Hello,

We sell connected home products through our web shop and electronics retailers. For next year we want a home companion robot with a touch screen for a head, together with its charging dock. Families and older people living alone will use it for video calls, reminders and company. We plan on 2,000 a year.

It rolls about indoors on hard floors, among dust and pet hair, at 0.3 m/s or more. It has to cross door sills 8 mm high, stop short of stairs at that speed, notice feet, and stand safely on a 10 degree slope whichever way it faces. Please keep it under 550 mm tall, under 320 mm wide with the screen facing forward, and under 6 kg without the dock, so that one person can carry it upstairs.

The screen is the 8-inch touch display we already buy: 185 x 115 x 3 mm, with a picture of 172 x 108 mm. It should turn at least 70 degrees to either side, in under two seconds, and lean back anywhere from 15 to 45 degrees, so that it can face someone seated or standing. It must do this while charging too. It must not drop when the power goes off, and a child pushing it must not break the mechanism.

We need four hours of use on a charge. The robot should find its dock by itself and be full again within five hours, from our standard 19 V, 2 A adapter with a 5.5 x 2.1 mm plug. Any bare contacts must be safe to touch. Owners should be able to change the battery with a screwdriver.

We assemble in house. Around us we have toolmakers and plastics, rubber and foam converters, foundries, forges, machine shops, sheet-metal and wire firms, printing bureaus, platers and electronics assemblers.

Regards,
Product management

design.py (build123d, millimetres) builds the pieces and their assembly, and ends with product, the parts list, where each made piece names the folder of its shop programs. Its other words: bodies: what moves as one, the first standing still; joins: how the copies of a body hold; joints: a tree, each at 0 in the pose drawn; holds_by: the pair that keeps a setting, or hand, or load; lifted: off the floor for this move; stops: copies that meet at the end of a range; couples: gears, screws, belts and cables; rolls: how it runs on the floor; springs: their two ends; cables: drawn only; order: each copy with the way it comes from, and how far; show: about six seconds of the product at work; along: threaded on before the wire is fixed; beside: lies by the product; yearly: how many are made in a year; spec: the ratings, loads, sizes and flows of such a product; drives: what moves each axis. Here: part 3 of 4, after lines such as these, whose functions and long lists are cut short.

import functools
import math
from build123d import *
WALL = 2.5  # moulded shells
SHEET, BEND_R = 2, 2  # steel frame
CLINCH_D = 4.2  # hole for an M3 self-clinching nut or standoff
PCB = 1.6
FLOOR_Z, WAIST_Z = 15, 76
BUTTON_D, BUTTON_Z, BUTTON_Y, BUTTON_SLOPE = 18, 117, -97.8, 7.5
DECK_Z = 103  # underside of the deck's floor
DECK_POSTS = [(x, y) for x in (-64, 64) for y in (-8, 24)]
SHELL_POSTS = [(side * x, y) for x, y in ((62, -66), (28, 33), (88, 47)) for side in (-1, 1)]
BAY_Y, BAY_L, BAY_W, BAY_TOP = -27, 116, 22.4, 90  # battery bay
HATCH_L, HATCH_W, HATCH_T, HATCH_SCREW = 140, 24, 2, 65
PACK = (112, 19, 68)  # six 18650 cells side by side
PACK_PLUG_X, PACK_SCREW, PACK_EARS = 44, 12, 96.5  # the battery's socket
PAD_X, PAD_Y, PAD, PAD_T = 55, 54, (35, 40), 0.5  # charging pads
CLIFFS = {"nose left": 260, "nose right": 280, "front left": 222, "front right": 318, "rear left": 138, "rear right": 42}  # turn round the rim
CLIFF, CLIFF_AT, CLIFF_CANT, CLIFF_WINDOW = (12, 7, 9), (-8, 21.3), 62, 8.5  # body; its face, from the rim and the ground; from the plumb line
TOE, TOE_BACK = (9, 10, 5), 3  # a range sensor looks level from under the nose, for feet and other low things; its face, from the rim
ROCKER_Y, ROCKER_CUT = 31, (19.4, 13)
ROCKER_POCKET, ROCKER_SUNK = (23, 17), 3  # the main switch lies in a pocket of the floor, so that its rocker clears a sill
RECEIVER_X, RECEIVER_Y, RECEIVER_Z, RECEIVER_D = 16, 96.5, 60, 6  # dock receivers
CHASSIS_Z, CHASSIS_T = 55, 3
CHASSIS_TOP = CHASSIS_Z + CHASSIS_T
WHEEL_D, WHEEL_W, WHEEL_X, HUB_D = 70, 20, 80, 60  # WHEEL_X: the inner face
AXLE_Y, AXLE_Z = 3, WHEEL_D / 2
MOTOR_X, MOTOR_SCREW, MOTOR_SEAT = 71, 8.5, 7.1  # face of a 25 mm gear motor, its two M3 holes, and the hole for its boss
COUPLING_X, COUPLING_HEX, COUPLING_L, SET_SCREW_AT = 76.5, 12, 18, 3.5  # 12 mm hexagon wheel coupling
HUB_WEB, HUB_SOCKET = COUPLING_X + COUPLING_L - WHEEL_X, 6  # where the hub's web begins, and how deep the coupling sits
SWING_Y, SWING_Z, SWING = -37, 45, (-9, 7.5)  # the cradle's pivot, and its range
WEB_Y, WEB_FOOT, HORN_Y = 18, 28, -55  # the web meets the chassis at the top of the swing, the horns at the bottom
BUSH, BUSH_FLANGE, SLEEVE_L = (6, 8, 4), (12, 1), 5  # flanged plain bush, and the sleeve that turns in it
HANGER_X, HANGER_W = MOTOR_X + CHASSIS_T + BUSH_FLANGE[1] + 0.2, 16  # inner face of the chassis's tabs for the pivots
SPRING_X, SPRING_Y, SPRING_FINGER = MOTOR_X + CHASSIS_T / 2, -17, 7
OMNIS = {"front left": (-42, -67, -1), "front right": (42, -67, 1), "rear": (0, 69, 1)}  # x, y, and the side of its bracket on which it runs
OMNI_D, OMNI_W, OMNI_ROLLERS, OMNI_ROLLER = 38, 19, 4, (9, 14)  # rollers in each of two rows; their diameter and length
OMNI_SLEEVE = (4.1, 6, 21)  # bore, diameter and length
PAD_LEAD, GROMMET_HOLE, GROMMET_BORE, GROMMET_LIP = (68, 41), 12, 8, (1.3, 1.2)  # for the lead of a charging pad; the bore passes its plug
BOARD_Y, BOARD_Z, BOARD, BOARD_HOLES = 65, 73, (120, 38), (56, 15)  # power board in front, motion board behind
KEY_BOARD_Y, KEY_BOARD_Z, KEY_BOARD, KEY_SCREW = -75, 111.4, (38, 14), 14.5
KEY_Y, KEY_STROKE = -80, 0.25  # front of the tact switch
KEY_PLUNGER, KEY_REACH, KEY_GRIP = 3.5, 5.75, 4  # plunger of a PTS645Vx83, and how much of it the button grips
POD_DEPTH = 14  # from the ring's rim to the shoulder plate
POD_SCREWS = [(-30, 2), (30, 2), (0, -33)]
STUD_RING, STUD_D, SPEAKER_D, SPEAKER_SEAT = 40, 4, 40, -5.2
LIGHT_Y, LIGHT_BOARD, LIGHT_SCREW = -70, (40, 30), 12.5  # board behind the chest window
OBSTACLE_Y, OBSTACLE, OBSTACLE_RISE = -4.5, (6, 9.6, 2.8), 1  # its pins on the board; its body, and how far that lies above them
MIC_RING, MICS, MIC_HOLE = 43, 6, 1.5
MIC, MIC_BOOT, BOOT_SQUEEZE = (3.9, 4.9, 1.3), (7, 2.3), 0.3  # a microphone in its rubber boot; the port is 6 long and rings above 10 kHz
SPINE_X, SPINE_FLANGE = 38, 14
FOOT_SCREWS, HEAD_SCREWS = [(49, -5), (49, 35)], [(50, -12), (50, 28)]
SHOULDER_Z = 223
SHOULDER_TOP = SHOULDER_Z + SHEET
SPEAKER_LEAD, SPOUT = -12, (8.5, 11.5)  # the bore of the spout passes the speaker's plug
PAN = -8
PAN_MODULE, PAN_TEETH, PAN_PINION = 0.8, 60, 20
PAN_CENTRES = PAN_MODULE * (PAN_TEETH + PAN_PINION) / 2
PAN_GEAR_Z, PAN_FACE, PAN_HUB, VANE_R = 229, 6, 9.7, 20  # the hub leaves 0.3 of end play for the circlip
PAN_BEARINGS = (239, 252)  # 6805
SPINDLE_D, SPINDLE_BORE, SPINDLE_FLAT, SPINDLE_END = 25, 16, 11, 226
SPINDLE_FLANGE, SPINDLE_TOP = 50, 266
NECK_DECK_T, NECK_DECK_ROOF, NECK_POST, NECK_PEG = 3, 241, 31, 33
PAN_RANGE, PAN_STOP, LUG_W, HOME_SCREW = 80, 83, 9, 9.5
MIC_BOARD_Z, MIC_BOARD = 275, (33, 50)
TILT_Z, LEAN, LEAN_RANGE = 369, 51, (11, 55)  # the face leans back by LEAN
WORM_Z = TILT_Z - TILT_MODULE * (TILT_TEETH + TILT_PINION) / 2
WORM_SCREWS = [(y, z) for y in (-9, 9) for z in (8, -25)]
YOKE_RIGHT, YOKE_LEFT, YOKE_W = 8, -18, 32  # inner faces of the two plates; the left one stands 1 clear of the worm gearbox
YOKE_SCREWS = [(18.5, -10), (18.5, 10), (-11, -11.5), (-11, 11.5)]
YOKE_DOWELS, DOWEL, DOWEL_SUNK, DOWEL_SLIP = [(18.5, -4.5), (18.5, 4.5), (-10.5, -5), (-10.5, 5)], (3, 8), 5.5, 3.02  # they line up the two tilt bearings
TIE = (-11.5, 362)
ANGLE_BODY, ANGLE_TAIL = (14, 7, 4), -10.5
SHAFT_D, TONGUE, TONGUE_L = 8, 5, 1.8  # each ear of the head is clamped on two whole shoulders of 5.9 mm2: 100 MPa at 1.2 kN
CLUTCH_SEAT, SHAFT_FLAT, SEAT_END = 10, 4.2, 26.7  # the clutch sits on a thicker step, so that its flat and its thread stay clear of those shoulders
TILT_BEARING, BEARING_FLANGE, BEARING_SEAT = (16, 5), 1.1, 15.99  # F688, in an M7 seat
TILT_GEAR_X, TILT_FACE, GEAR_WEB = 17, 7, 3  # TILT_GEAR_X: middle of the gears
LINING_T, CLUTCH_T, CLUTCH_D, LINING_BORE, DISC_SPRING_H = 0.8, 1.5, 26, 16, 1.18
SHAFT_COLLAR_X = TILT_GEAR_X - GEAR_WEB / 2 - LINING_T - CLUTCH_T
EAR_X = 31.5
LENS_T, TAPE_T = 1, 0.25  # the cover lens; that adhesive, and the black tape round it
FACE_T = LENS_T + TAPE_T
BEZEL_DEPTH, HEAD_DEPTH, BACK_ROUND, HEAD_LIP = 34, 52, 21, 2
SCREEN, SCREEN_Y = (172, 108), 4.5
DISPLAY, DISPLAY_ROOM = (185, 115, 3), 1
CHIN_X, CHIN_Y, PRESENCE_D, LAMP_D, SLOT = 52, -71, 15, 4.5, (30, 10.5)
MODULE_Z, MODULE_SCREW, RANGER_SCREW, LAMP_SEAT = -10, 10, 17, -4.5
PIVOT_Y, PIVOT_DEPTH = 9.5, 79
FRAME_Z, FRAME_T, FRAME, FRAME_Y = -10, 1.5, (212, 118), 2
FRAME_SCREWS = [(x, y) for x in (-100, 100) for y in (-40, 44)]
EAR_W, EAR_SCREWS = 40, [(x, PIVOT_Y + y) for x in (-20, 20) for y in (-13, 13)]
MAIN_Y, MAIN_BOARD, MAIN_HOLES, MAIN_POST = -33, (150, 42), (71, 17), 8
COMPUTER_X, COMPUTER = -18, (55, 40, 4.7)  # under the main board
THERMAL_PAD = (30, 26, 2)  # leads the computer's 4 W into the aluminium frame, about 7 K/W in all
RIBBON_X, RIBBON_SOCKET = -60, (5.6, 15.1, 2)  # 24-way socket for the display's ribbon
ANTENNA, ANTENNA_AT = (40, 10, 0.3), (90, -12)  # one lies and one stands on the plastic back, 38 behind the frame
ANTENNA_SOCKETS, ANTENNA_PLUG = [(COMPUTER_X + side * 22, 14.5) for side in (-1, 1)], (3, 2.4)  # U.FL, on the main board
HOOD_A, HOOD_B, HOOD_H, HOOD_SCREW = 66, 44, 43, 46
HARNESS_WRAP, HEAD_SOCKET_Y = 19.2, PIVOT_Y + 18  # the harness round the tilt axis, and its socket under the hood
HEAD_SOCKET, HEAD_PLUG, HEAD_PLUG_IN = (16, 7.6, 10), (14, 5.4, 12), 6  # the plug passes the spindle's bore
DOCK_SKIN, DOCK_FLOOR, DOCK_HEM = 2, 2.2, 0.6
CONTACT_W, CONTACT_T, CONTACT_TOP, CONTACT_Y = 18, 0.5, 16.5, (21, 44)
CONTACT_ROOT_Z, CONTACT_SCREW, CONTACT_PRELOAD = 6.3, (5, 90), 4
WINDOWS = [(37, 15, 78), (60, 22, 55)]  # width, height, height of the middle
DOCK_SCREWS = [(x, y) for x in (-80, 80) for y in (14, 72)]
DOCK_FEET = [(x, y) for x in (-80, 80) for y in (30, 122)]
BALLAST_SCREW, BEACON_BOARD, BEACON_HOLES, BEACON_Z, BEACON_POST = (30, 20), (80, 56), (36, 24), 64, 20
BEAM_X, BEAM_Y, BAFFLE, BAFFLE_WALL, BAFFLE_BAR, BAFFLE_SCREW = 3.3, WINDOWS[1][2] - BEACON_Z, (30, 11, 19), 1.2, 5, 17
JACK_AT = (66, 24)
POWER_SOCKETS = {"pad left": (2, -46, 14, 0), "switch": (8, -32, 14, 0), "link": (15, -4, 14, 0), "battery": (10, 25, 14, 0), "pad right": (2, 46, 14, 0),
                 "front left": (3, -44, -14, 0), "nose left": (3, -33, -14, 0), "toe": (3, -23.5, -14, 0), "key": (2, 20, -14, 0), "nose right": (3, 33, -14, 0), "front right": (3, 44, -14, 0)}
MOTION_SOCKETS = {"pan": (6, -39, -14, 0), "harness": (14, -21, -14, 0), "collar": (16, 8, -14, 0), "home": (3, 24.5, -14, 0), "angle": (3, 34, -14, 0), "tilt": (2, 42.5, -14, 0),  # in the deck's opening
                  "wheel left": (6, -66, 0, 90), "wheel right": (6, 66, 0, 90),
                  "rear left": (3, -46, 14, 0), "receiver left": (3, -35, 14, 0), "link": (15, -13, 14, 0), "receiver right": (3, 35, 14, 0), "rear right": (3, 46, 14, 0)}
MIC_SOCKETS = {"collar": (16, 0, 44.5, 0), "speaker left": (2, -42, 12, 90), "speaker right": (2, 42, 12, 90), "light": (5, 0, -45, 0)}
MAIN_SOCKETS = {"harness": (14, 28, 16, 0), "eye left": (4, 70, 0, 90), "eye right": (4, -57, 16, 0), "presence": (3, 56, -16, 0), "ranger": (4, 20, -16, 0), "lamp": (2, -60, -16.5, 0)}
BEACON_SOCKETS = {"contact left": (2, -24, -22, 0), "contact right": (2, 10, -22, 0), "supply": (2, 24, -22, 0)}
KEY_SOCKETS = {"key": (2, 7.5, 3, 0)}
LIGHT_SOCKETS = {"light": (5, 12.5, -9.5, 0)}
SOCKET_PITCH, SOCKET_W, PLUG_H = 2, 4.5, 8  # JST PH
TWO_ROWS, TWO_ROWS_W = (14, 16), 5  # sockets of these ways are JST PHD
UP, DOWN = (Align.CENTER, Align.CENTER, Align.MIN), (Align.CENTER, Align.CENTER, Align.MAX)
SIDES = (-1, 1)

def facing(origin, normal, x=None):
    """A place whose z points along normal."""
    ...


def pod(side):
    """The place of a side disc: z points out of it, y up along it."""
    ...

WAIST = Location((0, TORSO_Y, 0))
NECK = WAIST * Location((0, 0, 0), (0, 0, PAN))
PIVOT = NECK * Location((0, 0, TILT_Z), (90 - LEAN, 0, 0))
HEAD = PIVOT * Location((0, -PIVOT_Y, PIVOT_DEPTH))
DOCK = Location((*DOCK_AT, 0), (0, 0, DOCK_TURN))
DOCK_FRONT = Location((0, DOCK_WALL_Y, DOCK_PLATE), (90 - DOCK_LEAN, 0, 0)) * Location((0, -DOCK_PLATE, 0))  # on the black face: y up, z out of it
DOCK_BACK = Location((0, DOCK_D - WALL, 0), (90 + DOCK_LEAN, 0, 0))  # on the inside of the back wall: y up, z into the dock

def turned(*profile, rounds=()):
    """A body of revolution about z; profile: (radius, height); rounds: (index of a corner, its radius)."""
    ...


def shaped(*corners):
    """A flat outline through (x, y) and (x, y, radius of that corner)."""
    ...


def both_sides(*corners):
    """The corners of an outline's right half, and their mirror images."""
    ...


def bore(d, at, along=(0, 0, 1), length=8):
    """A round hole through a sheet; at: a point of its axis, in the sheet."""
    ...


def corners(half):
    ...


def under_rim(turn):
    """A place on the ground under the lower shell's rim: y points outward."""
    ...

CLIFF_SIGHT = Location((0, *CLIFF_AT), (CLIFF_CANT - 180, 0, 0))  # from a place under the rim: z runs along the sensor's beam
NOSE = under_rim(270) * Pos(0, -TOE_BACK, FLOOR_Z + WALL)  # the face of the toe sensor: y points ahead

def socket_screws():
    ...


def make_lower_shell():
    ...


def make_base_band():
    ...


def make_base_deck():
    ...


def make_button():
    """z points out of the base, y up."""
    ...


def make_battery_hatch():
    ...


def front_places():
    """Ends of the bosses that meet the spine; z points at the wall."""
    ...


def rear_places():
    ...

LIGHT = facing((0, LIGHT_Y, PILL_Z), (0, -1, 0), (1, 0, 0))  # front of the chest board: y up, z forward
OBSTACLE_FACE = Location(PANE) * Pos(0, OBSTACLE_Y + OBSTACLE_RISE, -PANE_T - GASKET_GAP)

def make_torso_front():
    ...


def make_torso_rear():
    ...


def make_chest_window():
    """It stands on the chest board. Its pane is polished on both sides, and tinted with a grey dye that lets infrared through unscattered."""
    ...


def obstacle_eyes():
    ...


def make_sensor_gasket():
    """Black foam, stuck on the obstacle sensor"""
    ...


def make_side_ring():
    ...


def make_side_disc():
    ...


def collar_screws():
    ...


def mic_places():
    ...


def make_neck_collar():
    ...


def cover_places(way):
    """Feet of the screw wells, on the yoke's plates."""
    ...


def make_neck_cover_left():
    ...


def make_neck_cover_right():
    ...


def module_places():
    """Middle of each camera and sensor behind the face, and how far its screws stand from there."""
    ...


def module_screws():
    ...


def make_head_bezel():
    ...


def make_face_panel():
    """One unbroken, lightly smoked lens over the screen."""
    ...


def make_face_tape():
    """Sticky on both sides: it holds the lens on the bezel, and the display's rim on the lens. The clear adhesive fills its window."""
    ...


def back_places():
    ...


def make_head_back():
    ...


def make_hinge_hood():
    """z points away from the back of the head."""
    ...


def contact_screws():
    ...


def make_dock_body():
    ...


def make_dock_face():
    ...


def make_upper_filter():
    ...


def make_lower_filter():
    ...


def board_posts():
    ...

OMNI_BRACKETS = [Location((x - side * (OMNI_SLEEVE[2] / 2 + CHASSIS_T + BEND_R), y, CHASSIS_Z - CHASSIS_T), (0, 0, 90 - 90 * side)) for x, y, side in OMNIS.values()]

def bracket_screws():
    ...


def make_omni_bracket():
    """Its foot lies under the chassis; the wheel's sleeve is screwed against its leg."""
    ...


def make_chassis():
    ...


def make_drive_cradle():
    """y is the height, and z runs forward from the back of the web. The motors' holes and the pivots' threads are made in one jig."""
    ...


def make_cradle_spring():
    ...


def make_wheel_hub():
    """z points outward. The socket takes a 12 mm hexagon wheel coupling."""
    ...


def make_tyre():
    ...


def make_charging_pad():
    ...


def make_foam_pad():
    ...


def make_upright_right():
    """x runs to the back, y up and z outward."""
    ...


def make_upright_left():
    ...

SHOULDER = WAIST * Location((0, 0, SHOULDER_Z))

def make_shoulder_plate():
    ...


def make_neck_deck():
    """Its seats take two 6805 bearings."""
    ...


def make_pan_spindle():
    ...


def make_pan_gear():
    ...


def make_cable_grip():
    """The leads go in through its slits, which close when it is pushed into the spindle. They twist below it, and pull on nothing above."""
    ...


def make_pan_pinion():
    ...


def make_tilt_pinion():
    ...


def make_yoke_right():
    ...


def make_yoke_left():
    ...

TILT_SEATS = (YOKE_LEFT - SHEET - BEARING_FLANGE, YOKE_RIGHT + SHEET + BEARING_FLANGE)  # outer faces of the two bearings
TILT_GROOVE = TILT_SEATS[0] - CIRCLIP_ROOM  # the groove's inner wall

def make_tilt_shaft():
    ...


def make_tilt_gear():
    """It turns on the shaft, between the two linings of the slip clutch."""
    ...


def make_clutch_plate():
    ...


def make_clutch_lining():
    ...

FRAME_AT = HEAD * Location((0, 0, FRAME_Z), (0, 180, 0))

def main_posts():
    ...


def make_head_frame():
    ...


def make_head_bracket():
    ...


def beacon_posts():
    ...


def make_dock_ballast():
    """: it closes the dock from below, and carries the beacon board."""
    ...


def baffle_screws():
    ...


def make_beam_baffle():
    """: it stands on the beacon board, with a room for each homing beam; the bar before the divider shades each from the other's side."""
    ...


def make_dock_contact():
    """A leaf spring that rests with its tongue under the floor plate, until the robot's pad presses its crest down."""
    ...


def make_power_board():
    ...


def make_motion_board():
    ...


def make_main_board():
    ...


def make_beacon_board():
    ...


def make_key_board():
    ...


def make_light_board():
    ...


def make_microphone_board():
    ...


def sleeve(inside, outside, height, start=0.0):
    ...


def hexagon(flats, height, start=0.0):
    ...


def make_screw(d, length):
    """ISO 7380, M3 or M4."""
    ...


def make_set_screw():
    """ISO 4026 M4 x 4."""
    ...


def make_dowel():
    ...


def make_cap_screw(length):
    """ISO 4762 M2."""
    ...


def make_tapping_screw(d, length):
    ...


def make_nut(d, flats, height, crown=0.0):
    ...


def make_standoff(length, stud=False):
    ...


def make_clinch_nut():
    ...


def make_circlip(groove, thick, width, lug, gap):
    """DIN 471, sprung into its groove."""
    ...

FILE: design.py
def make_disc_spring():
    """As it is clamped; it is 1.35 high when free."""
    with BuildPart() as spring:
        add(turned((10, 0), (10, 0.8), (5.1, DISC_SPRING_H), (5.1, DISC_SPRING_H - 0.8)))
    return spring.part


def make_tilt_bearing():
    """The outer ring; its flange stands on z = 0."""
    d, width = TILT_BEARING
    with BuildPart() as outer:
        add(turned((5.35, 0), (d / 2 + 1, 0), (d / 2 + 1, BEARING_FLANGE), (d / 2, BEARING_FLANGE), (d / 2, width - 0.2), (d / 2 - 0.2, width), (5.6, width), (5.35, width - 0.2)))
    return outer.part


MOTOR_LEAD = (14.5, 0, -60)


def make_gear_motor(turn):
    """25 mm spur gearbox, motor and Hall encoder; the face is z = 0, and the lead's socket is turned so far from x."""
    with BuildPart() as motor:
        add(turned((0, -64), (11.5, -64), (12.5, -63), (12.5, -56), (11, -56), (11, -52), (12.2, -52), (12.2, -21), (12.5, -21), (12.5, 0), (3.5, 0), (3.5, 2.5), (2.03, 2.5), (2.03, -8), (0, -8)))
        with Locations(Rot(0, 0, turn) * Pos(*MOTOR_LEAD)):
            Box(5, 11, 4.5, align=(Align.MAX, Align.CENTER, Align.CENTER))
        with Locations((-MOTOR_SCREW, 0), (MOTOR_SCREW, 0)):
            Cylinder(1.5, 5, align=DOWN, mode=Mode.SUBTRACT)
    return motor.part


def make_coupling():
    """Its set screw bears on the flat of the motor's shaft; the wheel's screw goes into the hexagon end."""
    half = COUPLING_L / 2
    with BuildPart() as coupling:
        Cylinder(5.5, half, align=UP)
        add(hexagon(COUPLING_HEX, half, half))
        Cylinder(2.02, half, align=UP, mode=Mode.SUBTRACT)
        add([bore(4, (0, 0, 1.5 * half), length=half), bore(4, (4, 0, SET_SCREW_AT), (1, 0, 0))], mode=Mode.SUBTRACT)  # M4
    return coupling.part


def make_bush():
    """The flange's underside is z = 0."""
    (inside, outside, length), (brim, thick) = BUSH, BUSH_FLANGE
    r, end = inside / 2 + 0.025, thick - length
    with BuildPart() as bush:
        add(turned((r, end), (outside / 2 - 0.3, end), (outside / 2, end + 0.5), (outside / 2, 0), (brim / 2, 0), (brim / 2, thick), (r + 0.3, thick), (r, thick - 0.3)))
    return bush.part


def d_shaft(d, length, flat):
    with BuildPart() as shaft:
        add(turned((0, -7.9), (d / 2, -7.9), (d / 2, length - 0.3), (d / 2 - 0.3, length), (0, length)))
        with Locations((d - 0.5, 0, length)):
            Box(d, d, flat, align=DOWN, mode=Mode.SUBTRACT)
    return shaft.part


WORM_TAGS = [(-70.5, side * 8, -12.5) for side in SIDES]


def make_worm_motor():
    """46 x 32 gearbox; the face is z = 0, and the motor lies at -x."""
    with BuildPart() as motor:
        with BuildSketch():
            with Locations((-8.5, 0)):
                RectangleRounded(46, 32, 3)
        extrude(amount=-25)
        Cylinder(5, 0.8, align=UP)
        with Locations(facing((-31.5, 0, -12.5), (-1, 0, 0))):
            add(turned((0, 0), (12.2, 0), (12.2, 31), (4.9, 31), (4.9, 33.4), (0, 33.4), rounds=[(2, 1.5)]))
        with Locations(*WORM_TAGS):
            Box(8.5, 0.5, 2.8, align=(Align.MIN, Align.CENTER, Align.CENTER))
        Cylinder(3.03, 16, mode=Mode.SUBTRACT)
        with Locations(*[(x, y) for y, x in WORM_SCREWS]):
            Cylinder(1.5, 5, align=DOWN, mode=Mode.SUBTRACT)
    return motor.part


def omni_roller():
    """A barrel on its pin, along y, whose outside follows the wheel's circle."""
    r, (d, length) = OMNI_D / 2, OMNI_ROLLER
    end = math.sqrt(r * r - length * length / 4) - r + d / 2
    with BuildPart() as roller:
        with BuildSketch():
            with BuildLine():
                ThreePointArc((end, -length / 2), (d / 2, 0), (end, length / 2))
                Polyline((end, length / 2), (0, length / 2), (0, -length / 2), (end, -length / 2))
            make_face()
        revolve(axis=Axis.Y)
        add(bore(2, (0, 0, 0), (0, 1, 0), length + 2))
    return roller.part


def make_omni_wheel():
    (d, length), pins = OMNI_ROLLER, (OMNI_D - OMNI_ROLLER[0]) / 2
    with BuildPart() as wheel:
        Cylinder(8, OMNI_W)
        for row, side in enumerate(SIDES):
            with Locations((0, 0, side * OMNI_W / 4)):
                Cylinder(OMNI_D / 2 - 1, 6)
                with PolarLocations(pins, OMNI_ROLLERS, row * 180 / OMNI_ROLLERS):
                    Box(d + 1, length + 1, d, mode=Mode.SUBTRACT)
                    add(omni_roller())
        Cylinder(OMNI_SLEEVE[1] / 2 + 0.03, OMNI_W, mode=Mode.SUBTRACT)
    return wheel.part


def make_omni_sleeve():
    """The inner rings of the wheel's two bearings, with the spacer between them."""
    inside, outside, length = OMNI_SLEEVE
    with BuildPart() as part:
        add(sleeve(inside, outside + 2, length, -length / 2))
        add(sleeve(outside, outside + 4, OMNI_W + 0.1, -OMNI_W / 2 - 0.05), mode=Mode.SUBTRACT)
    return part.part


def make_battery():
    """Six 18650 cells (3S2P) with their protection board; the blade on top plugs into the bay's socket."""
    with BuildPart() as pack:
        with BuildSketch():
            RectangleRounded(*PACK[:2], 6)
        extrude(amount=PACK[2])
        with Locations((PACK_PLUG_X, 0, PACK[2])):
            Box(12, 4, 7.5, align=UP)
    return pack.part


def make_battery_socket():
    """Its ears lie on z = 0."""
    with BuildPart() as socket:
        with BuildSketch():
            SlotCenterToCenter(2 * PACK_SCREW, 6)
            with Locations((-PACK_SCREW, 0), (PACK_SCREW, 0)):
                Circle(1.2, mode=Mode.SUBTRACT)
        extrude(amount=1.5)
        with Locations((0, 0, 1.5)):
            Box(16, 8, 11, align=DOWN)
        with Locations((0, 0, -3.5)):
            Box(12.1, 4.1, 6, align=DOWN, mode=Mode.SUBTRACT)
    return socket.part


ROCKER_TABS = [(0, 0, -20), (7, 0, -20)]


def make_main_switch():
    """The rim lies on z = 0."""
    with BuildPart() as housing:
        with BuildSketch():
            RectangleRounded(21, 15, 1)
        extrude(amount=2)
        Box(18.9, 12.7, 12.5, align=DOWN)
        with BuildSketch(Plane.XZ):  # snap wedges
            add(shaped(*both_sides((9.4, -8), (10.15, -WALL - 0.4), (9.4, -WALL + 0.5))))
        extrude(amount=2.8, both=True)
        with Locations((0, 0, -4.6)):
            Box(16.9, 11.3, 10, align=UP, mode=Mode.SUBTRACT)
        add(bore(1.3, (0, 0, 1), (0, 1, 0), 12.2), mode=Mode.SUBTRACT)
        with Locations(*ROCKER_TABS):
            Box(0.8, 4.8, 8, align=UP)
    return housing.part


def make_main_switch_rocker():
    with BuildPart() as rocker:
        with BuildSketch(Plane.XZ):
            Circle(8.3)
            add(shaped((0, 1.3), (-8.3, 2.8), (-8.3, -2), (8.3, -2), (8.3, 2.8)), mode=Mode.INTERSECT)
        extrude(amount=5.5, both=True)
        add(bore(1.2, (0, 0, 0), (0, 1, 0), 12.1))
    return rocker.part

def make_key_switch():
    """A right-angle tact switch; z points out of its front, y up."""
    with BuildPart() as case:
        with Locations((0, KEY_BOARD_Z + PCB - BUTTON_Z)):
            Box(7, 7.5, 4, align=(Align.CENTER, Align.MIN, Align.MAX))
        add(turned((0, -1.4 - KEY_STROKE), (2.4, -1.4 - KEY_STROKE), (2.4, -0.8), (KEY_PLUNGER / 2 + 0.05, -0.8), (KEY_PLUNGER / 2 + 0.05, 0), (0, 0)), mode=Mode.SUBTRACT)
    return case.part


def make_key_plunger():
    with BuildPart() as plunger:
        add(turned((0, -1.4), (2.35, -1.4), (2.35, -0.8), (KEY_PLUNGER / 2, -0.8), (KEY_PLUNGER / 2, KEY_REACH - 0.2), (KEY_PLUNGER / 2 - 0.2, KEY_REACH), (0, KEY_REACH)))
    return plunger.part


def make_cliff_sensor():
    """It looks along z."""
    with BuildPart() as sensor:
        Box(*CLIFF, align=DOWN)
        with Locations((-2, 0), (2, 0)):
            Cylinder(1.4, 1, mode=Mode.SUBTRACT)
    return sensor.part


def make_obstacle_sensor():
    """It stands on the chest board on a header of four pins, which are set to the window's slope."""
    with BuildPart() as sensor:
        with Locations((0, OBSTACLE_Y)):
            Box(5.1, 2.1, 2.5, align=UP)
            with GridLocations(1.27, 0, 4, 1):
                Box(0.4, 0.4, OBSTACLE_FACE.position.Z - OBSTACLE[2] / 2, align=UP)
        with BuildSketch(Plane(OBSTACLE_FACE)):
            RectangleRounded(*OBSTACLE[:2], 1.5)
        extrude(amount=-OBSTACLE[2])
        with Locations(*[OBSTACLE_FACE * Pos(*at) for at in obstacle_eyes()]):
            Cylinder(0.7, 0.4, mode=Mode.SUBTRACT)
    return sensor.part


def make_toe_sensor():
    """It looks along y, with no cover before it; its ears lie on z = 0."""
    with BuildPart() as sensor:
        with Locations((0, -TOE[1] / 2)):
            Box(*TOE)
        with Locations((0, 3 - TOE[1])):
            Box(TOE[0] + 9, 6, 1.2, align=UP)
        add([bore(2, (side * 2, 0, 0), (0, 1, 0), 0.4) for side in SIDES], mode=Mode.SUBTRACT)
    return sensor.part


def make_microphone_boot():
    with BuildPart() as boot:
        add(sleeve(MIC_HOLE, *MIC_BOOT))
        Box(*MIC, align=UP, mode=Mode.SUBTRACT)
    return boot.part


def make_dock_receiver():
    """z points out of the base."""
    with BuildPart() as receiver:
        Box(9, 9, 5, align=DOWN)
        add(turned((0, 0), (RECEIVER_D / 2 - 0.05, 0), (RECEIVER_D / 2 - 0.05, 3), (0, 3), rounds=[(2, 0.8)]))
    return receiver.part


def make_home_switch():
    """z = 0 lies under the shoulder plate."""
    with BuildPart() as switch:
        with BuildSketch():
            SlotCenterToCenter(2 * HOME_SCREW, 7)
            with Locations((-HOME_SCREW, 0), (HOME_SCREW, 0)):
                Circle(1.1, mode=Mode.SUBTRACT)
        extrude(amount=-4)
        with Locations((0, -2.3), (0, 2.3)):
            Box(6, 2, 5.5, align=UP)
    return switch.part


def make_angle_sensor():
    """y points at the ring magnet; the lead leaves toward -x."""
    with BuildPart() as sensor:
        with BuildSketch():
            with Locations((ANGLE_TAIL + ANGLE_BODY[0] / 2, 0)):
                RectangleRounded(*ANGLE_BODY[:2], 1.5)
            Circle(1.6, mode=Mode.SUBTRACT)
        extrude(amount=ANGLE_BODY[2])
    return sensor.part


def make_speaker():
    """The rim's front lies on z = 0; its socket, with the lead's plug in it, at -y."""
    r = SPEAKER_D / 2
    with BuildPart() as speaker:
        add(turned((0, -0.7), (3, -1), (6.1, -2.2), (13.8, -0.5), (15.2, -0.2), (16.6, -0.5), (r - 2.6, -0.5), (r - 2.6, 0), (r, 0), (r, -1.2), (17.1, -1.2), (16.7, -3.5), (8.5, -3.5), (8.5, -5.5), (0, -5.5)))
        with Locations((0, SPEAKER_LEAD, -3.5)):
            Box(3 * SOCKET_PITCH, SOCKET_W, PLUG_H, align=DOWN)
    return speaker.part


def make_display():
    with BuildPart() as display:
        Box(*DISPLAY, align=DOWN)
    return display.part


def make_screen_adhesive():
    with BuildPart() as film:
        with BuildSketch():
            RectangleRounded(SCREEN[0] - 0.2, SCREEN[1] - 0.2, 0.5)
        extrude(amount=TAPE_T)
    return film.part


def make_antenna():
    """A printed film; its lead is soldered on in the middle."""
    with BuildPart() as antenna:
        with BuildSketch():
            RectangleRounded(*ANTENNA[:2], 1)
        extrude(amount=ANTENNA[2])
        Box(3, 3, 1.8, align=UP)
    return antenna.part


def make_antenna_socket():
    """A U.FL socket with the lead's plug on it."""
    width, height = ANTENNA_PLUG
    with BuildPart() as socket:
        Box(width, width, 0.4, align=UP)
        Cylinder(width / 2 - 0.2, height, align=UP)
    return socket.part


def module_board(screw):
    """The little board of a camera or sensor, with its socket behind; its front is z = 0."""
    with BuildPart() as board:
        with BuildSketch():
            RectangleRounded(2 * screw + 6, 11, 1.5)
            with Locations((-screw, 0), (screw, 0)):
                Circle(1.2, mode=Mode.SUBTRACT)
        extrude(amount=-1.2)
        Box(9, 4, 4, align=DOWN)
    return board.part


def make_camera():
    with BuildPart() as camera:
        add(module_board(MODULE_SCREW))
        Box(8.5, 8.5, 5, align=UP)
        add(turned((0, 5), (3.5, 5), (3.5, 8.2), (2.8, 8.2), (1.6, 7.4), (0, 7.8)))
    return camera.part


def make_presence_sensor():
    with BuildPart() as sensor:
        add(module_board(MODULE_SCREW))
        add(turned((0, 0), (5, 0), (5, 9), (0, 9), rounds=[(2, 4)]))
    return sensor.part


def make_ranger():
    with BuildPart() as ranger:
        add(module_board(RANGER_SCREW))
        Box(24, 6, 7.5, align=UP)
        with Locations((-7, 0, 7.5), (7, 0, 7.5)):
            Cylinder(2.2, 1, mode=Mode.SUBTRACT)
    return ranger.part


def make_lamp():
    with BuildPart() as lamp:
        add(turned((0, 0), (1.9, 0), (1.9, 1), (1.5, 1), (1.5, 5.16), (0, 5.16), rounds=[(4, 1.4)]))
        with Locations((-1.25, 0), (1.25, 0)):
            Box(0.5, 0.5, 4, align=DOWN)
    return lamp.part


def make_computer():
    with BuildPart() as module:
        with BuildSketch():
            RectangleRounded(*COMPUTER[:2], 3)
        extrude(amount=COMPUTER[2] - 2)
        Box(*THERMAL_PAD[:2], COMPUTER[2], align=UP)
    return module.part


def make_thermal_pad():
    with BuildPart() as pad:
        Box(*THERMAL_PAD, align=UP)
    return pad.part


def make_ribbon_socket():
    """Its mouth looks toward -x."""
    with BuildPart() as socket:
        Box(*RIBBON_SOCKET, align=UP)
        with Locations((-RIBBON_SOCKET[0] / 2, 0, RIBBON_SOCKET[2] / 2)):
            Box(6, 12.6, 0.4, mode=Mode.SUBTRACT)
    return socket.part


def make_head_socket():
    """Its rim lies on z = 0."""
    length, width, depth = HEAD_SOCKET
    with BuildPart() as socket:
        Box(length + 3, width + 2.4, 1, align=UP)
        Box(length, width, depth, align=DOWN)
        with BuildSketch(Plane.XZ):  # snap wedges
            add(shaped(*both_sides((length / 2 - 0.1, -7), (length / 2 + 0.6, -WALL - 0.3), (length / 2 - 0.1, -WALL + 0.4))))
        extrude(amount=2, both=True)
        with Locations((0, 0, 1)):
            Box(HEAD_PLUG[0] + 0.1, HEAD_PLUG[1] + 0.1, HEAD_PLUG_IN, align=DOWN, mode=Mode.SUBTRACT)
        with Locations((0, 0, -2)):  # windows for the plug's latches
            Box(4.2, width, 2, mode=Mode.SUBTRACT)
    return socket.part


def make_head_plug():
    """Moulded on the harness, whose jacket it grips; z = 0 is the socket's rim."""
    with BuildPart() as plug:
        with Locations((0, 0, 1 - HEAD_PLUG_IN)):
            Box(*HEAD_PLUG, align=UP)
        with BuildSketch(Plane.YZ):  # latches
            add(shaped(*both_sides((HEAD_PLUG[1] / 2 - 0.1, -2.9), (HEAD_PLUG[1] / 2 + 0.45, -1.3), (HEAD_PLUG[1] / 2 - 0.1, -1))))
        extrude(amount=2, both=True)
    return plug.part


@functools.cache
def make_plug(ways):
    """A JST PH or PHD header with its keyed plug in it."""
    row, width = (ways // 2, TWO_ROWS_W) if ways in TWO_ROWS else (ways, SOCKET_W)
    length = SOCKET_PITCH * (row + 1)
    with BuildPart() as plug:
        Box(length - 0.1, width, 6, align=UP)
        with Locations((0, -width / 2, 2)):
            Box(length - 4.5, 1, 5, align=UP, mode=Mode.SUBTRACT)
        Box(length - 1.2, width - 1.2, PLUG_H, align=UP)
    return plug.part


def make_jack():
    with BuildPart() as jack:
        add(turned((0, -13), (3.25, -13), (3.25, -8), (4, -8), (4, 0), (5, 0), (5, 2), (2.85, 2), (2.85, -7), (1, -7), (1, 1), (0, 1)))
    return jack.part


def make_grommet():
    """The sheet's top is z = 0."""
    bore, seat, lip, low = GROMMET_BORE / 2, GROMMET_HOLE / 2, GROMMET_HOLE / 2 + GROMMET_LIP[0], -CHASSIS_T - GROMMET_LIP[1]
    with BuildPart() as grommet:
        add(turned((bore, low), (lip, low), (lip, -CHASSIS_T), (seat, -CHASSIS_T), (seat, 0), (lip, 0), (lip, GROMMET_LIP[1]), (bore, GROMMET_LIP[1]),
                   rounds=[(0, 0.5), (1, 0.8), (6, 0.8), (7, 0.5)]))
    return grommet.part


def make_foot():
    with BuildPart() as foot:
        add(turned((0, -2.2), (3.35, -2.2), (4, 0), (0, 0)))
    return foot.part


# ======== Places

OVER = Rot(180, 0, 0)
UNDERSIDE = Pos(0, 0, FLOOR_Z) * OVER
AXLES = [facing((0, AXLE_Y, AXLE_Z), (side, 0, 0), (0, side, 0)) for side in SIDES]  # z points outward, y up
SWING_AXES = [facing((0, SWING_Y, SWING_Z), (side, 0, 0)) for side in SIDES]
CRADLE = facing((0, WEB_Y + CHASSIS_T, 0), (0, -1, 0), (1, 0, 0))
SET_SCREWS = [axle * facing((5.5, 0, COUPLING_X + SET_SCREW_AT), (1, 0, 0)) for axle in AXLES]
SIGHTS = [under_rim(turn) * CLIFF_SIGHT for turn in CLIFFS.values()]
OMNI_AXLES = [facing((x, y, OMNI_D / 2), (side, 0, 0), (0, side, 0)) for x, y, side in OMNIS.values()]  # z points away from the bracket
RECEIVERS = [facing((side * RECEIVER_X, RECEIVER_Y, RECEIVER_Z), (0, 1, 0), (1, 0, 0)) for side in SIDES]
ROCKER = Pos(0, ROCKER_Y, ROCKER_SUNK) * UNDERSIDE
KEY = facing((0, KEY_Y, BUTTON_Z), (0, -1, 0), (1, 0, 0))
PAN_MOTOR = SHOULDER * Pos(0, -PAN_CENTRES) * Rot(0, 0, 180)
PAN_SHAFT = SHOULDER * Pos(0, -PAN_CENTRES) * Rot(0, 0, 180 / PAN_PINION - PAN * PAN_TEETH / PAN_PINION)
HOME = SHOULDER * Pos(0, VANE_R)
ACROSS = facing((0, 0, 0), (1, 0, 0), (0, 1, 0))  # x to the back, y up, z to the right
YOKE = NECK * ACROSS
WORM = YOKE * Pos(0, WORM_Z, YOKE_RIGHT) * Rot(0, 0, 90)
SHAFT = PIVOT * ACROSS
TILT_BEARINGS = [YOKE * Pos(0, TILT_Z, TILT_SEATS[0]), YOKE * Pos(0, TILT_Z, TILT_SEATS[1]) * OVER]
ANGLE = YOKE * Pos(*TIE, YOKE_LEFT - SHEET) * Rot(0, 180, 0) * Rot(0, 0, math.degrees(math.atan2(-TIE[0], TILT_Z - TIE[1])))
COVERS = NECK * Rot(0, 0, -90)
CLUTCH_END = 2 * TILT_GEAR_X - SHAFT_COLLAR_X
HOOD = HEAD * Location((0, PIVOT_Y, -HEAD_DEPTH), (0, 180, 0))
MODULES = [HEAD * Pos(x, y, MODULE_Z) for x, y, apart in module_places()]
LAMP = HEAD * Pos(CHIN_X, CHIN_Y, LAMP_SEAT - 1)
ANTENNAS = [FRAME_AT * Location((side * ANTENNA_AT[0], ANTENNA_AT[1], HEAD_DEPTH - WALL + FRAME_Z), (180, 0, 45 + 45 * side)) for side in SIDES]
HEAD_PORT = HEAD * Pos(0, HEAD_SOCKET_Y, -HEAD_DEPTH) * OVER
JACK = DOCK * DOCK_BACK * Pos(*JACK_AT)

BOARDS = {  # place, sockets, and whether these hang under the board
    "Power": (Pos(0, -BOARD_Y, BOARD_Z), POWER_SOCKETS, False),
    "Motion": (Pos(0, BOARD_Y, BOARD_Z), MOTION_SOCKETS, False),
    "Key": (Pos(0, KEY_BOARD_Y, KEY_BOARD_Z), KEY_SOCKETS, True),
    "Microphone": (WAIST * Pos(0, 0, MIC_BOARD_Z), MIC_SOCKETS, True),
    "Light": (WAIST * LIGHT * Pos(0, 0, -PCB), LIGHT_SOCKETS, True),
    "Main": (FRAME_AT * Pos(0, MAIN_Y, MAIN_POST), MAIN_SOCKETS, False),
    "Beacon": (DOCK * DOCK_BACK * Pos(0, BEACON_Z, BEACON_POST), BEACON_SOCKETS, False),
}
COMPUTER_AT = BOARDS["Main"][0] * Pos(COMPUTER_X, 0) * OVER
RIBBON = BOARDS["Main"][0] * Pos(RIBBON_X, 0, PCB)


def socket(board, name):
    place, sockets, under = BOARDS[board]
    ways, x, y, turn = sockets[name]
    return place * Location((x, y, 0 if under else PCB), (0, 0, turn)) * Rot(180 * under, 0, 0)


def sockets_of(ways):
    return [(board, name) for board, (place, sockets, under) in BOARDS.items() for name in sockets if sockets[name][0] == ways]


def on_board(board, holes):
    return [BOARDS[board][0] * Pos(*at, PCB) for at in holes]


def under_board(board, holes):
    return [BOARDS[board][0] * Pos(*at) * OVER for at in holes]


SCREWS = {  # size and places; the machine screws have a locking patch
    "Foot screw": ("M3x8", [Pos(side * x, y, CHASSIS_Z) * OVER for side in SIDES for x, y in FOOT_SCREWS]),
    "Motor screw": ("M3x6", [axle * Pos(side * MOTOR_SCREW, 0, MOTOR_X + CHASSIS_T) for axle in AXLES for side in SIDES]),
    "Wheel screw": ("M4x10", [axle * Pos(0, 0, WHEEL_X + HUB_WEB + WALL) for axle in AXLES]),
    "Cradle screw": ("M4x10", [axis * Pos(0, 0, MOTOR_X + CHASSIS_T + SLEEVE_L) for axis in SWING_AXES]),
    "Spring screw": ("M4x6", [Pos(side * SPRING_X, SPRING_Y, CHASSIS_Z) * OVER for side in SIDES]),
    "Bracket screw": ("M3x6", [Pos(*at, CHASSIS_Z - CHASSIS_T) * OVER for at in bracket_screws()]),
    "Omni screw": ("M4x25", [axle * Pos(0, 0, OMNI_SLEEVE[2] / 2) for axle in OMNI_AXLES]),
    "Board screw": ("M3x6", [Pos(*at, BOARD_Z + PCB) for at in board_posts()]),
    "Shell screw": ("M3x6", [Pos(*at, CHASSIS_Z - WALL) * OVER for at in SHELL_POSTS]),
    "Socket screw": ("2.2x6", [Pos(*at, PACK_EARS + 1.5) for at in socket_screws()]),
    "Key screw": ("2.2x6", under_board("Key", [(side * KEY_SCREW, 0) for side in SIDES])),
    "Deck screw": ("M3x6", [Pos(*at, DECK_Z + WALL) for at in DECK_POSTS]),
    "Hatch screw": ("2.9x9.5", [Pos(side * HATCH_SCREW, BAY_Y) * UNDERSIDE for side in SIDES]),
    "Pan motor screw": ("M3x6", [PAN_MOTOR * Pos(side * MOTOR_SCREW, 0, SHEET) for side in SIDES]),
    "Home screw": ("M2x6", [HOME * Pos(side * HOME_SCREW, 0, -4) * OVER for side in SIDES]),
    "Microphone screw": ("M3x6", on_board("Microphone", corners((NECK_POST, NECK_POST)))),
    "Collar screw": ("2.2x6", under_board("Microphone", collar_screws())),
    "Neck screw": ("M3x10", [SHOULDER * Pos(*at) * OVER for at in corners((NECK_POST, NECK_POST))]),
    "Shoulder screw": ("M3x6", [Pos(side * x, y, SHOULDER_TOP) for side in SIDES for x, y in HEAD_SCREWS]),
    "Light screw": ("2.2x6", under_board("Light", [(side * LIGHT_SCREW, 0) for side in SIDES])),
    "Chest screw": ("4.2x13", [WAIST * place * Pos(0, 0, -SHEET) * OVER for place in front_places()]),
    "Torso screw": ("M3x6", [WAIST * place * Pos(0, 0, 2) for place in rear_places()]),
    "Ring screw": ("M3x6", [pod(side) * Pos(*at, 2 - POD_DEPTH) for side in SIDES for at in POD_SCREWS]),
    "Yoke screw": ("M3x8", [NECK * Pos(*at, SPINDLE_TOP + SHEET) for at in YOKE_SCREWS]),
    "Worm screw": ("M3x6", [WORM * Pos(x, y, SHEET) for y, x in WORM_SCREWS]),
    "Tie screw": ("M3x6", [YOKE * Pos(*TIE, YOKE_RIGHT + SHEET)]),
    "Angle screw": ("M3x10", [ANGLE * Pos(0, 0, ANGLE_BODY[2])]),
    "Cover screw": ("M3x6", [COVERS * place * Pos(0, 0, 2) for side in SIDES for place in cover_places(side)]),
    "Pivot screw": ("M3x6", [SHAFT * Rot(90 - 90 * side, 0, 0) * Pos(0, 0, EAR_X + SHEET + 0.8) for side in SIDES]),
    "Module screw": ("2.2x6", [HEAD * Pos(*at, MODULE_Z - 1.2) * OVER for at in module_screws()]),
    "Frame screw": ("2.9x8", [FRAME_AT * Pos(*at, FRAME_T) for at in FRAME_SCREWS]),
    "Ear screw": ("M3x6", [FRAME_AT * Pos(*at, FRAME_T + SHEET) for at in EAR_SCREWS]),
    "Main board screw": ("M3x6", on_board("Main", corners(MAIN_HOLES))),
    "Back screw": ("2.9x9.5", [HEAD * place * Pos(0, 0, 2) for place in back_places()]),
    "Hood screw": ("2.9x9.5", [HOOD * Pos(side * HOOD_SCREW, 0, 2) for side in SIDES]),
    "Beacon screw": ("M3x6", on_board("Beacon", corners(BEACON_HOLES))),
    "Baffle screw": ("2.2x6", under_board("Beacon", baffle_screws())),
    "Ballast screw": ("M3x6", [DOCK * DOCK_BACK * Pos(side * BALLAST_SCREW[0], BALLAST_SCREW[1], -WALL) * OVER for side in SIDES]),
    "Contact screw": ("2.2x6", [DOCK * Pos(*at, CONTACT_ROOT_Z + CONTACT_T) for at in contact_screws()]),
    "Dock screw": ("2.2x6", [DOCK * Pos(*at, DOCK_FLOOR) * OVER for at in DOCK_SCREWS]),
}
UPRIGHTS = 2 * ["Upright left-1"] + 2 * ["Upright right-1"]
CLINCHED = {  # screws that end in self-clinching nuts: from the head to the nut, and the sheet that holds each nut
    "Foot screw": (CHASSIS_T + SHEET, UPRIGHTS),
    "Shoulder screw": (2 * SHEET, UPRIGHTS),
    "Torso screw": (2 + SHEET, UPRIGHTS),
    "Ring screw": (2 + SHEET, 6 * ["Shoulder plate-1"]),
    "Cover screw": (2 + SHEET, 2 * ["Yoke left-1"] + 2 * ["Yoke right-1"]),
    "Ear screw": (SHEET + FRAME_T, 4 * ["Head frame-1"]),
    "Ballast screw": (WALL + SHEET, 2 * ["Dock ballast-1"]),
}
NUTS = [(place * Pos(0, 0, -depth) * OVER, host) for name, (depth, hosts) in CLINCHED.items() for place, host in zip(SCREWS[name][1], hosts)]


@functools.cache
def screw(size):
    d, length = (float(number) for number in size.lstrip("M").split("x"))
    if size[0] != "M":
        return make_tapping_screw(d, length)
    return make_screw(d, length) if d > 2 else make_cap_screw(length)


if __name__ == "__main__":
    hub, tyre, spring, pad, foam = make_wheel_hub(), make_tyre(), make_cradle_spring(), make_charging_pad(), make_foam_pad()
    side_ring, side_disc, clutch_plate, lining, contact = make_side_ring(), make_side_disc(), make_clutch_plate(), make_clutch_lining(), make_dock_contact()
    motor, motor_shaft, clinch_nut, omni_bracket, omni_wheel = make_gear_motor(90), d_shaft(4, 12, 8), make_clinch_nut(), make_omni_bracket(), make_omni_wheel()
    assembly = Compound(children=[
        Pos(0, 0, CHASSIS_Z) * make_chassis(),  # Chassis-1
        *[Pos(side * PAD_LEAD[0], PAD_LEAD[1], CHASSIS_TOP) * make_grommet() for side in SIDES],  # Chassis grommet
        *[place * clinch_nut for place, host in NUTS],  # Clinch nut
        Pos(-SPINE_X, 0) * ACROSS * make_upright_left(),  # Upright left-1
        Pos(SPINE_X, 0) * ACROSS * make_upright_right(),  # Upright right-1
        CRADLE * make_drive_cradle(),  # Drive cradle-1
        *[axis * Pos(0, 0, HANGER_X) * OVER * make_bush() for axis in SWING_AXES],  # Cradle bush
        *[axis * Pos(0, 0, MOTOR_X + CHASSIS_T) * sleeve(4.1, BUSH[0], SLEEVE_L) for axis in SWING_AXES],  # Cradle sleeve
        *[Pos(side * SPRING_X, SPRING_Y, AXLE_Z) * spring for side in SIDES],  # Cradle spring
        *[axle * Pos(0, 0, MOTOR_X) * motor for axle in AXLES],  # Wheel motor
        *[axle * Pos(0, 0, MOTOR_X) * motor_shaft for axle in AXLES],  # Wheel motor shaft
        *[axle * Pos(0, 0, COUPLING_X) * make_coupling() for axle in AXLES],  # Wheel coupling
        *[place * make_set_screw() for place in SET_SCREWS],  # Set screw
        *[axle * Pos(0, 0, WHEEL_X) * hub for axle in AXLES],  # Wheel hub
        *[axle * Pos(0, 0, WHEEL_X) * tyre for axle in AXLES],  # Tyre
        *[place * omni_bracket for place in OMNI_BRACKETS],  # Omni bracket
        *[axle * omni_wheel for axle in OMNI_AXLES],  # Omni wheel
        *[axle * make_omni_sleeve() for axle in OMNI_AXLES],  # Omni sleeve
        *[Pos(*at, CHASSIS_TOP) * make_standoff(BOARD_Z - CHASSIS_TOP, True) for at in board_posts()],  # Board post
        *[Pos(*at, CHASSIS_TOP) * make_standoff(DECK_Z - CHASSIS_TOP, True) for at in DECK_POSTS],  # Deck post
        BOARDS["Power"][0] * make_power_board(),  # Power board-1
        BOARDS["Motion"][0] * make_motion_board(),  # Motion board-1
        Location() * make_lower_shell(),  # Lower shell-1
        *[Pos(side * PAD_X, PAD_Y, FLOOR_Z - PAD_T) * pad for side in SIDES],  # Charging pad
        *[place * make_cliff_sensor() for place in SIGHTS],  # Cliff sensor
        NOSE * make_toe_sensor(),  # Toe sensor-1
        *[place * make_dock_receiver() for place in RECEIVERS],  # Dock receiver
        ROCKER * make_main_switch(),  # Main switch-1
        ROCKER * Location((0, 0, 1), (0, -10, 0)) * make_main_switch_rocker(),  # Main switch rocker-1
        Pos(PACK_PLUG_X, BAY_Y, PACK_EARS) * make_battery_socket(),  # Battery socket-1
        Pos(0, BAY_Y, FLOOR_Z + HATCH_T) * make_battery(),  # Battery-1
        *[place * foam for place in (Pos(0, BAY_Y, FLOOR_Z + HATCH_T + PACK[2]), HEAD * Pos(0, -30, FRAME_Z), HEAD * Pos(0, 46, FRAME_Z))],  # Foam pad
        Pos(0, BAY_Y, FLOOR_Z) * make_battery_hatch(),  # Battery hatch-1
        Location() * make_base_band(),  # Base band-1
        Location() * make_base_deck(),  # Base deck-1
        BOARDS["Key"][0] * make_key_board(),  # Key board-1
        KEY * make_key_switch(),  # Key switch-1
        KEY * make_key_plunger(),  # Key switch plunger-1
        KEY * Pos(0, 0, KEY_Y - BUTTON_Y) * make_button(),  # Button-1
        SHOULDER * make_shoulder_plate(),  # Shoulder plate-1
        PAN_MOTOR * make_gear_motor(0),  # Pan motor-1
        PAN_SHAFT * motor_shaft,  # Pan motor shaft-1
        PAN_SHAFT * Pos(0, 0, PAN_GEAR_Z - 1 - SHOULDER_Z) * make_pan_pinion(),  # Pan pinion-1
        HOME * make_home_switch(),  # Home switch-1
        WAIST * make_neck_deck(),  # Neck deck-1
        *[WAIST * Pos(0, 0, z) * sleeve(28.9, 37, 7) for z in PAN_BEARINGS],  # Pan bearing outer
        *[NECK * Pos(0, 0, z) * sleeve(SPINDLE_D, 28.8, 7) for z in PAN_BEARINGS],  # Pan bearing inner
        NECK * make_pan_spindle(),  # Pan spindle-1
        NECK * Pos(0, 0, PAN_GEAR_Z) * make_pan_gear(),  # Pan gear-1
        NECK * Pos(0, 0, PAN_GEAR_Z - 1.2) * make_circlip(23.9, 1.2, 3, 4.4, 4.2),  # Pan circlip-1
        NECK * Pos(0, 0, SPINDLE_END + 2) * make_cable_grip(),  # Cable grip-1
        *[WAIST * Pos(*at, SHOULDER_TOP + NECK_DECK_T) * make_standoff(MIC_BOARD_Z - SHOULDER_TOP - NECK_DECK_T) for at in corners((NECK_POST, NECK_POST))],  # Neck post
        BOARDS["Microphone"][0] * make_microphone_board(),  # Microphone board-1
        *[place * make_microphone_boot() for place in on_board("Microphone", mic_places())],  # Microphone boot
        WAIST * make_neck_collar(),  # Neck collar-1
        WAIST * make_torso_front(),  # Torso front-1
        WAIST * make_torso_rear(),  # Torso rear-1
        WAIST * LIGHT * make_chest_window(),  # Chest window-1
        BOARDS["Light"][0] * make_light_board(),  # Light board-1
        WAIST * LIGHT * make_obstacle_sensor(),  # Obstacle sensor-1
        WAIST * LIGHT * OBSTACLE_FACE * make_sensor_gasket(),  # Sensor gasket-1
        *[pod(side) * side_ring for side in SIDES],  # Side ring
        *[pod(side) * Pos(0, 0, SPEAKER_SEAT + 1.2) * make_speaker() for side in SIDES],  # Speaker
        *[pod(side) * side_disc for side in SIDES],  # Side disc
        *[NECK * Pos(*at, SPINDLE_TOP - DOWEL_SUNK) * make_dowel() for at in YOKE_DOWELS],  # Yoke dowel
        YOKE * Pos(0, 0, YOKE_LEFT - SHEET) * make_yoke_left(),  # Yoke left-1
        YOKE * Pos(0, 0, YOKE_RIGHT) * make_yoke_right(),  # Yoke right-1
        YOKE * Pos(*TIE, YOKE_LEFT) * make_standoff(YOKE_RIGHT - YOKE_LEFT),  # Yoke tie-1
        WORM * make_worm_motor(),  # Tilt motor-1
        YOKE * Pos(0, WORM_Z, YOKE_RIGHT) * d_shaft(6, 14, 11),  # Tilt motor shaft-1

        YOKE * Pos(0, WORM_Z, TILT_GEAR_X - TILT_FACE / 2) * make_tilt_pinion(),  # Tilt pinion-1
        *[place * make_tilt_bearing() for place in TILT_BEARINGS],  # Tilt bearing outer
        *[place * sleeve(SHAFT_D, 10.6, TILT_BEARING[1]) for place in TILT_BEARINGS],  # Tilt bearing inner
        SHAFT * make_tilt_shaft(),  # Tilt shaft-1
        *[SHAFT * Pos(0, 0, x) * clutch_plate for x in (SHAFT_COLLAR_X, CLUTCH_END - CLUTCH_T)],  # Clutch plate
        *[SHAFT * Pos(0, 0, x) * lining for x in (SHAFT_COLLAR_X + CLUTCH_T, TILT_GEAR_X + GEAR_WEB / 2)],  # Clutch lining
        YOKE * Pos(0, TILT_Z, TILT_GEAR_X) * make_tilt_gear(),  # Tilt gear-1
        SHAFT * Pos(0, 0, CLUTCH_END) * make_disc_spring(),  # Clutch spring-1
        SHAFT * Pos(0, 0, CLUTCH_END + DISC_SPRING_H) * make_nut(CLUTCH_SEAT, 14, 4),  # Clutch nut-1
        SHAFT * Pos(0, 0, TILT_GROOVE - 0.8) * make_circlip(7.6, 0.8, 1.5, 3.2, 1.6),  # Tilt circlip-1
        SHAFT * Pos(0, 0, TILT_SEATS[0] - 3.9) * sleeve(SHAFT_D + 0.05, 16, 2.5),  # Ring magnet-1
        ANGLE * make_angle_sensor(),  # Angle sensor-1
        COVERS * make_neck_cover_left(),  # Neck cover left-1
        COVERS * make_neck_cover_right(),  # Neck cover right-1
        HEAD * make_head_bezel(),  # Head bezel-1
        HEAD * make_face_panel(),  # Face panel-1
        HEAD * Pos(0, 0, -FACE_T) * make_face_tape(),  # Face tape-1
        HEAD * Pos(0, SCREEN_Y, -FACE_T) * make_screen_adhesive(),  # Screen adhesive-1
        HEAD * Pos(0, SCREEN_Y, -FACE_T) * make_display(),  # Display-1
        *[place * make_camera() for place in MODULES[:2]],  # Camera
        MODULES[2] * make_presence_sensor(),  # Presence sensor-1
        MODULES[3] * make_ranger(),  # Ranger-1
        LAMP * make_lamp(),  # Status lamp-1
        FRAME_AT * make_head_frame(),  # Head frame-1
        *[FRAME_AT * Pos(*at) * sleeve(3, CLINCH_D, MAIN_POST) for at in main_posts()],  # Main board post
        FRAME_AT * Pos(0, PIVOT_Y, FRAME_T) * make_head_bracket(),  # Head bracket-1
        BOARDS["Main"][0] * make_main_board(),  # Main board-1
        COMPUTER_AT * make_computer(),  # Computer module-1
        COMPUTER_AT * Pos(0, 0, COMPUTER[2]) * make_thermal_pad(),  # Thermal pad-1
        RIBBON * make_ribbon_socket(),  # Ribbon socket-1
        *[place * make_antenna_socket() for place in on_board("Main", ANTENNA_SOCKETS)],  # Antenna socket
        HEAD * make_head_back(),  # Head back-1
        *[place * make_antenna() for place in ANTENNAS],  # Antenna
        HEAD_PORT * make_head_socket(),  # Head socket-1
        HEAD_PORT * make_head_plug(),  # Head plug-1
        *[SHAFT * Rot(90 - 90 * side, 0, 0) * Pos(0, 0, EAR_X + SHEET) * sleeve(3.2, 9, 0.8) for side in SIDES],  # Pivot washer
        HOOD * make_hinge_hood(),  # Hinge hood-1
        DOCK * make_dock_body(),  # Dock body-1
        DOCK * make_dock_face(),  # Dock face-1
        DOCK * DOCK_FRONT * Pos(0, WINDOWS[0][2], -1) * make_upper_filter(),  # Upper filter-1
        DOCK * DOCK_FRONT * Pos(0, WINDOWS[1][2], -1) * make_lower_filter(),  # Lower filter-1
        *[DOCK * Pos(side * PAD_X, 0, CONTACT_ROOT_Z) * contact for side in SIDES],  # Dock contact
        DOCK * Pos(0, 0, DOCK_FLOOR) * make_dock_ballast(),  # Dock ballast-1
        *[DOCK * DOCK_BACK * Pos(*at) * sleeve(3, CLINCH_D, BEACON_POST) for at in beacon_posts()],  # Beacon post
        BOARDS["Beacon"][0] * make_beacon_board(),  # Beacon board-1
        BOARDS["Beacon"][0] * Pos(0, BEAM_Y, PCB) * make_beam_baffle(),  # Beam baffle-1
        JACK * Pos(0, 0, -WALL) * OVER * make_jack(),  # Dock jack-1
        JACK * make_nut(8, 13, 4),  # Jack nut-1
        *[DOCK * Pos(*at, DOCK_FLOOR) * make_foot() for at in DOCK_FEET],  # Dock foot
        *[socket(*which) * make_plug(2) for which in sockets_of(2)],  # Plug 2 way
        *[socket(*which) * make_plug(3) for which in sockets_of(3)],  # Plug 3 way
        *[socket(*which) * make_plug(4) for which in sockets_of(4)],  # Plug 4 way
        *[socket(*which) * make_plug(5) for which in sockets_of(5)],  # Plug 5 way
        *[socket(*which) * make_plug(6) for which in sockets_of(6)],  # Plug 6 way
        *[socket(*which) * make_plug(8) for which in sockets_of(8)],  # Plug 8 way
        *[socket(*which) * make_plug(10) for which in sockets_of(10)],  # Plug 10 way
        *[socket(*which) * make_plug(14) for which in sockets_of(14)],  # Plug 14 way
        *[socket(*which) * make_plug(15) for which in sockets_of(15)],  # Plug 15 way
        *[socket(*which) * make_plug(16) for which in sockets_of(16)],  # Plug 16 way
        *[place * screw(SCREWS["Foot screw"][0]) for place in SCREWS["Foot screw"][1]],  # Foot screw
        *[place * screw(SCREWS["Motor screw"][0]) for place in SCREWS["Motor screw"][1]],  # Motor screw
        *[place * screw(SCREWS["Wheel screw"][0]) for place in SCREWS["Wheel screw"][1]],  # Wheel screw
        *[place * screw(SCREWS["Cradle screw"][0]) for place in SCREWS["Cradle screw"][1]],  # Cradle screw
        *[place * screw(SCREWS["Spring screw"][0]) for place in SCREWS["Spring screw"][1]],  # Spring screw
        *[place * screw(SCREWS["Bracket screw"][0]) for place in SCREWS["Bracket screw"][1]],  # Bracket screw
        *[place * screw(SCREWS["Omni screw"][0]) for place in SCREWS["Omni screw"][1]],  # Omni screw
        *[place * screw(SCREWS["Board screw"][0]) for place in SCREWS["Board screw"][1]],  # Board screw
        *[place * screw(SCREWS["Shell screw"][0]) for place in SCREWS["Shell screw"][1]],  # Shell screw
        *[place * screw(SCREWS["Socket screw"][0]) for place in SCREWS["Socket screw"][1]],  # Socket screw
        *[place * screw(SCREWS["Key screw"][0]) for place in SCREWS["Key screw"][1]],  # Key screw
        *[place * screw(SCREWS["Deck screw"][0]) for place in SCREWS["Deck screw"][1]],  # Deck screw
        *[place * screw(SCREWS["Hatch screw"][0]) for place in SCREWS["Hatch screw"][1]],  # Hatch screw
        *[place * screw(SCREWS["Pan motor screw"][0]) for place in SCREWS["Pan motor screw"][1]],  # Pan motor screw
        *[place * screw(SCREWS["Home screw"][0]) for place in SCREWS["Home screw"][1]],  # Home screw
        *[place * screw(SCREWS["Microphone screw"][0]) for place in SCREWS["Microphone screw"][1]],  # Microphone screw
        *[place * screw(SCREWS["Collar screw"][0]) for place in SCREWS["Collar screw"][1]],  # Collar screw
        *[place * screw(SCREWS["Neck screw"][0]) for place in SCREWS["Neck screw"][1]],  # Neck screw
        *[place * screw(SCREWS["Shoulder screw"][0]) for place in SCREWS["Shoulder screw"][1]],  # Shoulder screw
        *[place * screw(SCREWS["Light screw"][0]) for place in SCREWS["Light screw"][1]],  # Light screw
        *[place * screw(SCREWS["Chest screw"][0]) for place in SCREWS["Chest screw"][1]],  # Chest screw
        *[place * screw(SCREWS["Torso screw"][0]) for place in SCREWS["Torso screw"][1]],  # Torso screw
        *[place * screw(SCREWS["Ring screw"][0]) for place in SCREWS["Ring screw"][1]],  # Ring screw
        *[place * screw(SCREWS["Yoke screw"][0]) for place in SCREWS["Yoke screw"][1]],  # Yoke screw
        *[place * screw(SCREWS["Worm screw"][0]) for place in SCREWS["Worm screw"][1]],  # Worm screw
        *[place * screw(SCREWS["Tie screw"][0]) for place in SCREWS["Tie screw"][1]],  # Tie screw
        *[place * screw(SCREWS["Angle screw"][0]) for place in SCREWS["Angle screw"][1]],  # Angle screw
        *[place * screw(SCREWS["Cover screw"][0]) for place in SCREWS["Cover screw"][1]],  # Cover screw
        *[place * screw(SCREWS["Pivot screw"][0]) for place in SCREWS["Pivot screw"][1]],  # Pivot screw
        *[place * screw(SCREWS["Module screw"][0]) for place in SCREWS["Module screw"][1]],  # Module screw
        *[place * screw(SCREWS["Frame screw"][0]) for place in SCREWS["Frame screw"][1]],  # Frame screw
        *[place * screw(SCREWS["Ear screw"][0]) for place in SCREWS["Ear screw"][1]],  # Ear screw
        *[place * screw(SCREWS["Main board screw"][0]) for place in SCREWS["Main board screw"][1]],  # Main board screw
        *[place * screw(SCREWS["Back screw"][0]) for place in SCREWS["Back screw"][1]],  # Back screw
        *[place * screw(SCREWS["Hood screw"][0]) for place in SCREWS["Hood screw"][1]],  # Hood screw
        *[place * screw(SCREWS["Beacon screw"][0]) for place in SCREWS["Beacon screw"][1]],  # Beacon screw
        *[place * screw(SCREWS["Baffle screw"][0]) for place in SCREWS["Baffle screw"][1]],  # Baffle screw
        *[place * screw(SCREWS["Ballast screw"][0]) for place in SCREWS["Ballast screw"][1]],  # Ballast screw
        *[place * screw(SCREWS["Contact screw"][0]) for place in SCREWS["Contact screw"][1]],  # Contact screw
        *[place * screw(SCREWS["Dock screw"][0]) for place in SCREWS["Dock screw"][1]],  # Dock screw
    ])


# ======== Product


def point(place, *at):
    return [round(v, 3) for v in (place * Pos(*at or (0, 0, 0))).position]


def way(place, *along):
    """The direction of a place's z, or of another of its vectors."""
    return [round(v, 5) for v in (place * Pos(*along or (0, 0, 1))).position - place.position]


def copies(name, count):
    return [f"{name}-{k + 1}" for k in range(count)]


def screws(*names):
    return [copy for name in names for copy in copies(name, len(SCREWS[name][1]))]


def plugs(board):
    return [f"Plug {ways} way-{sockets_of(ways).index((board, name)) + 1}" for name, (ways, *_) in BOARDS[board][1].items()]


def put(names, direction=None, travel=30):
    names = [names] if isinstance(names, str) else names
    return {"put": names, "from": list(direction), "travel": travel} if direction else {"put": names}
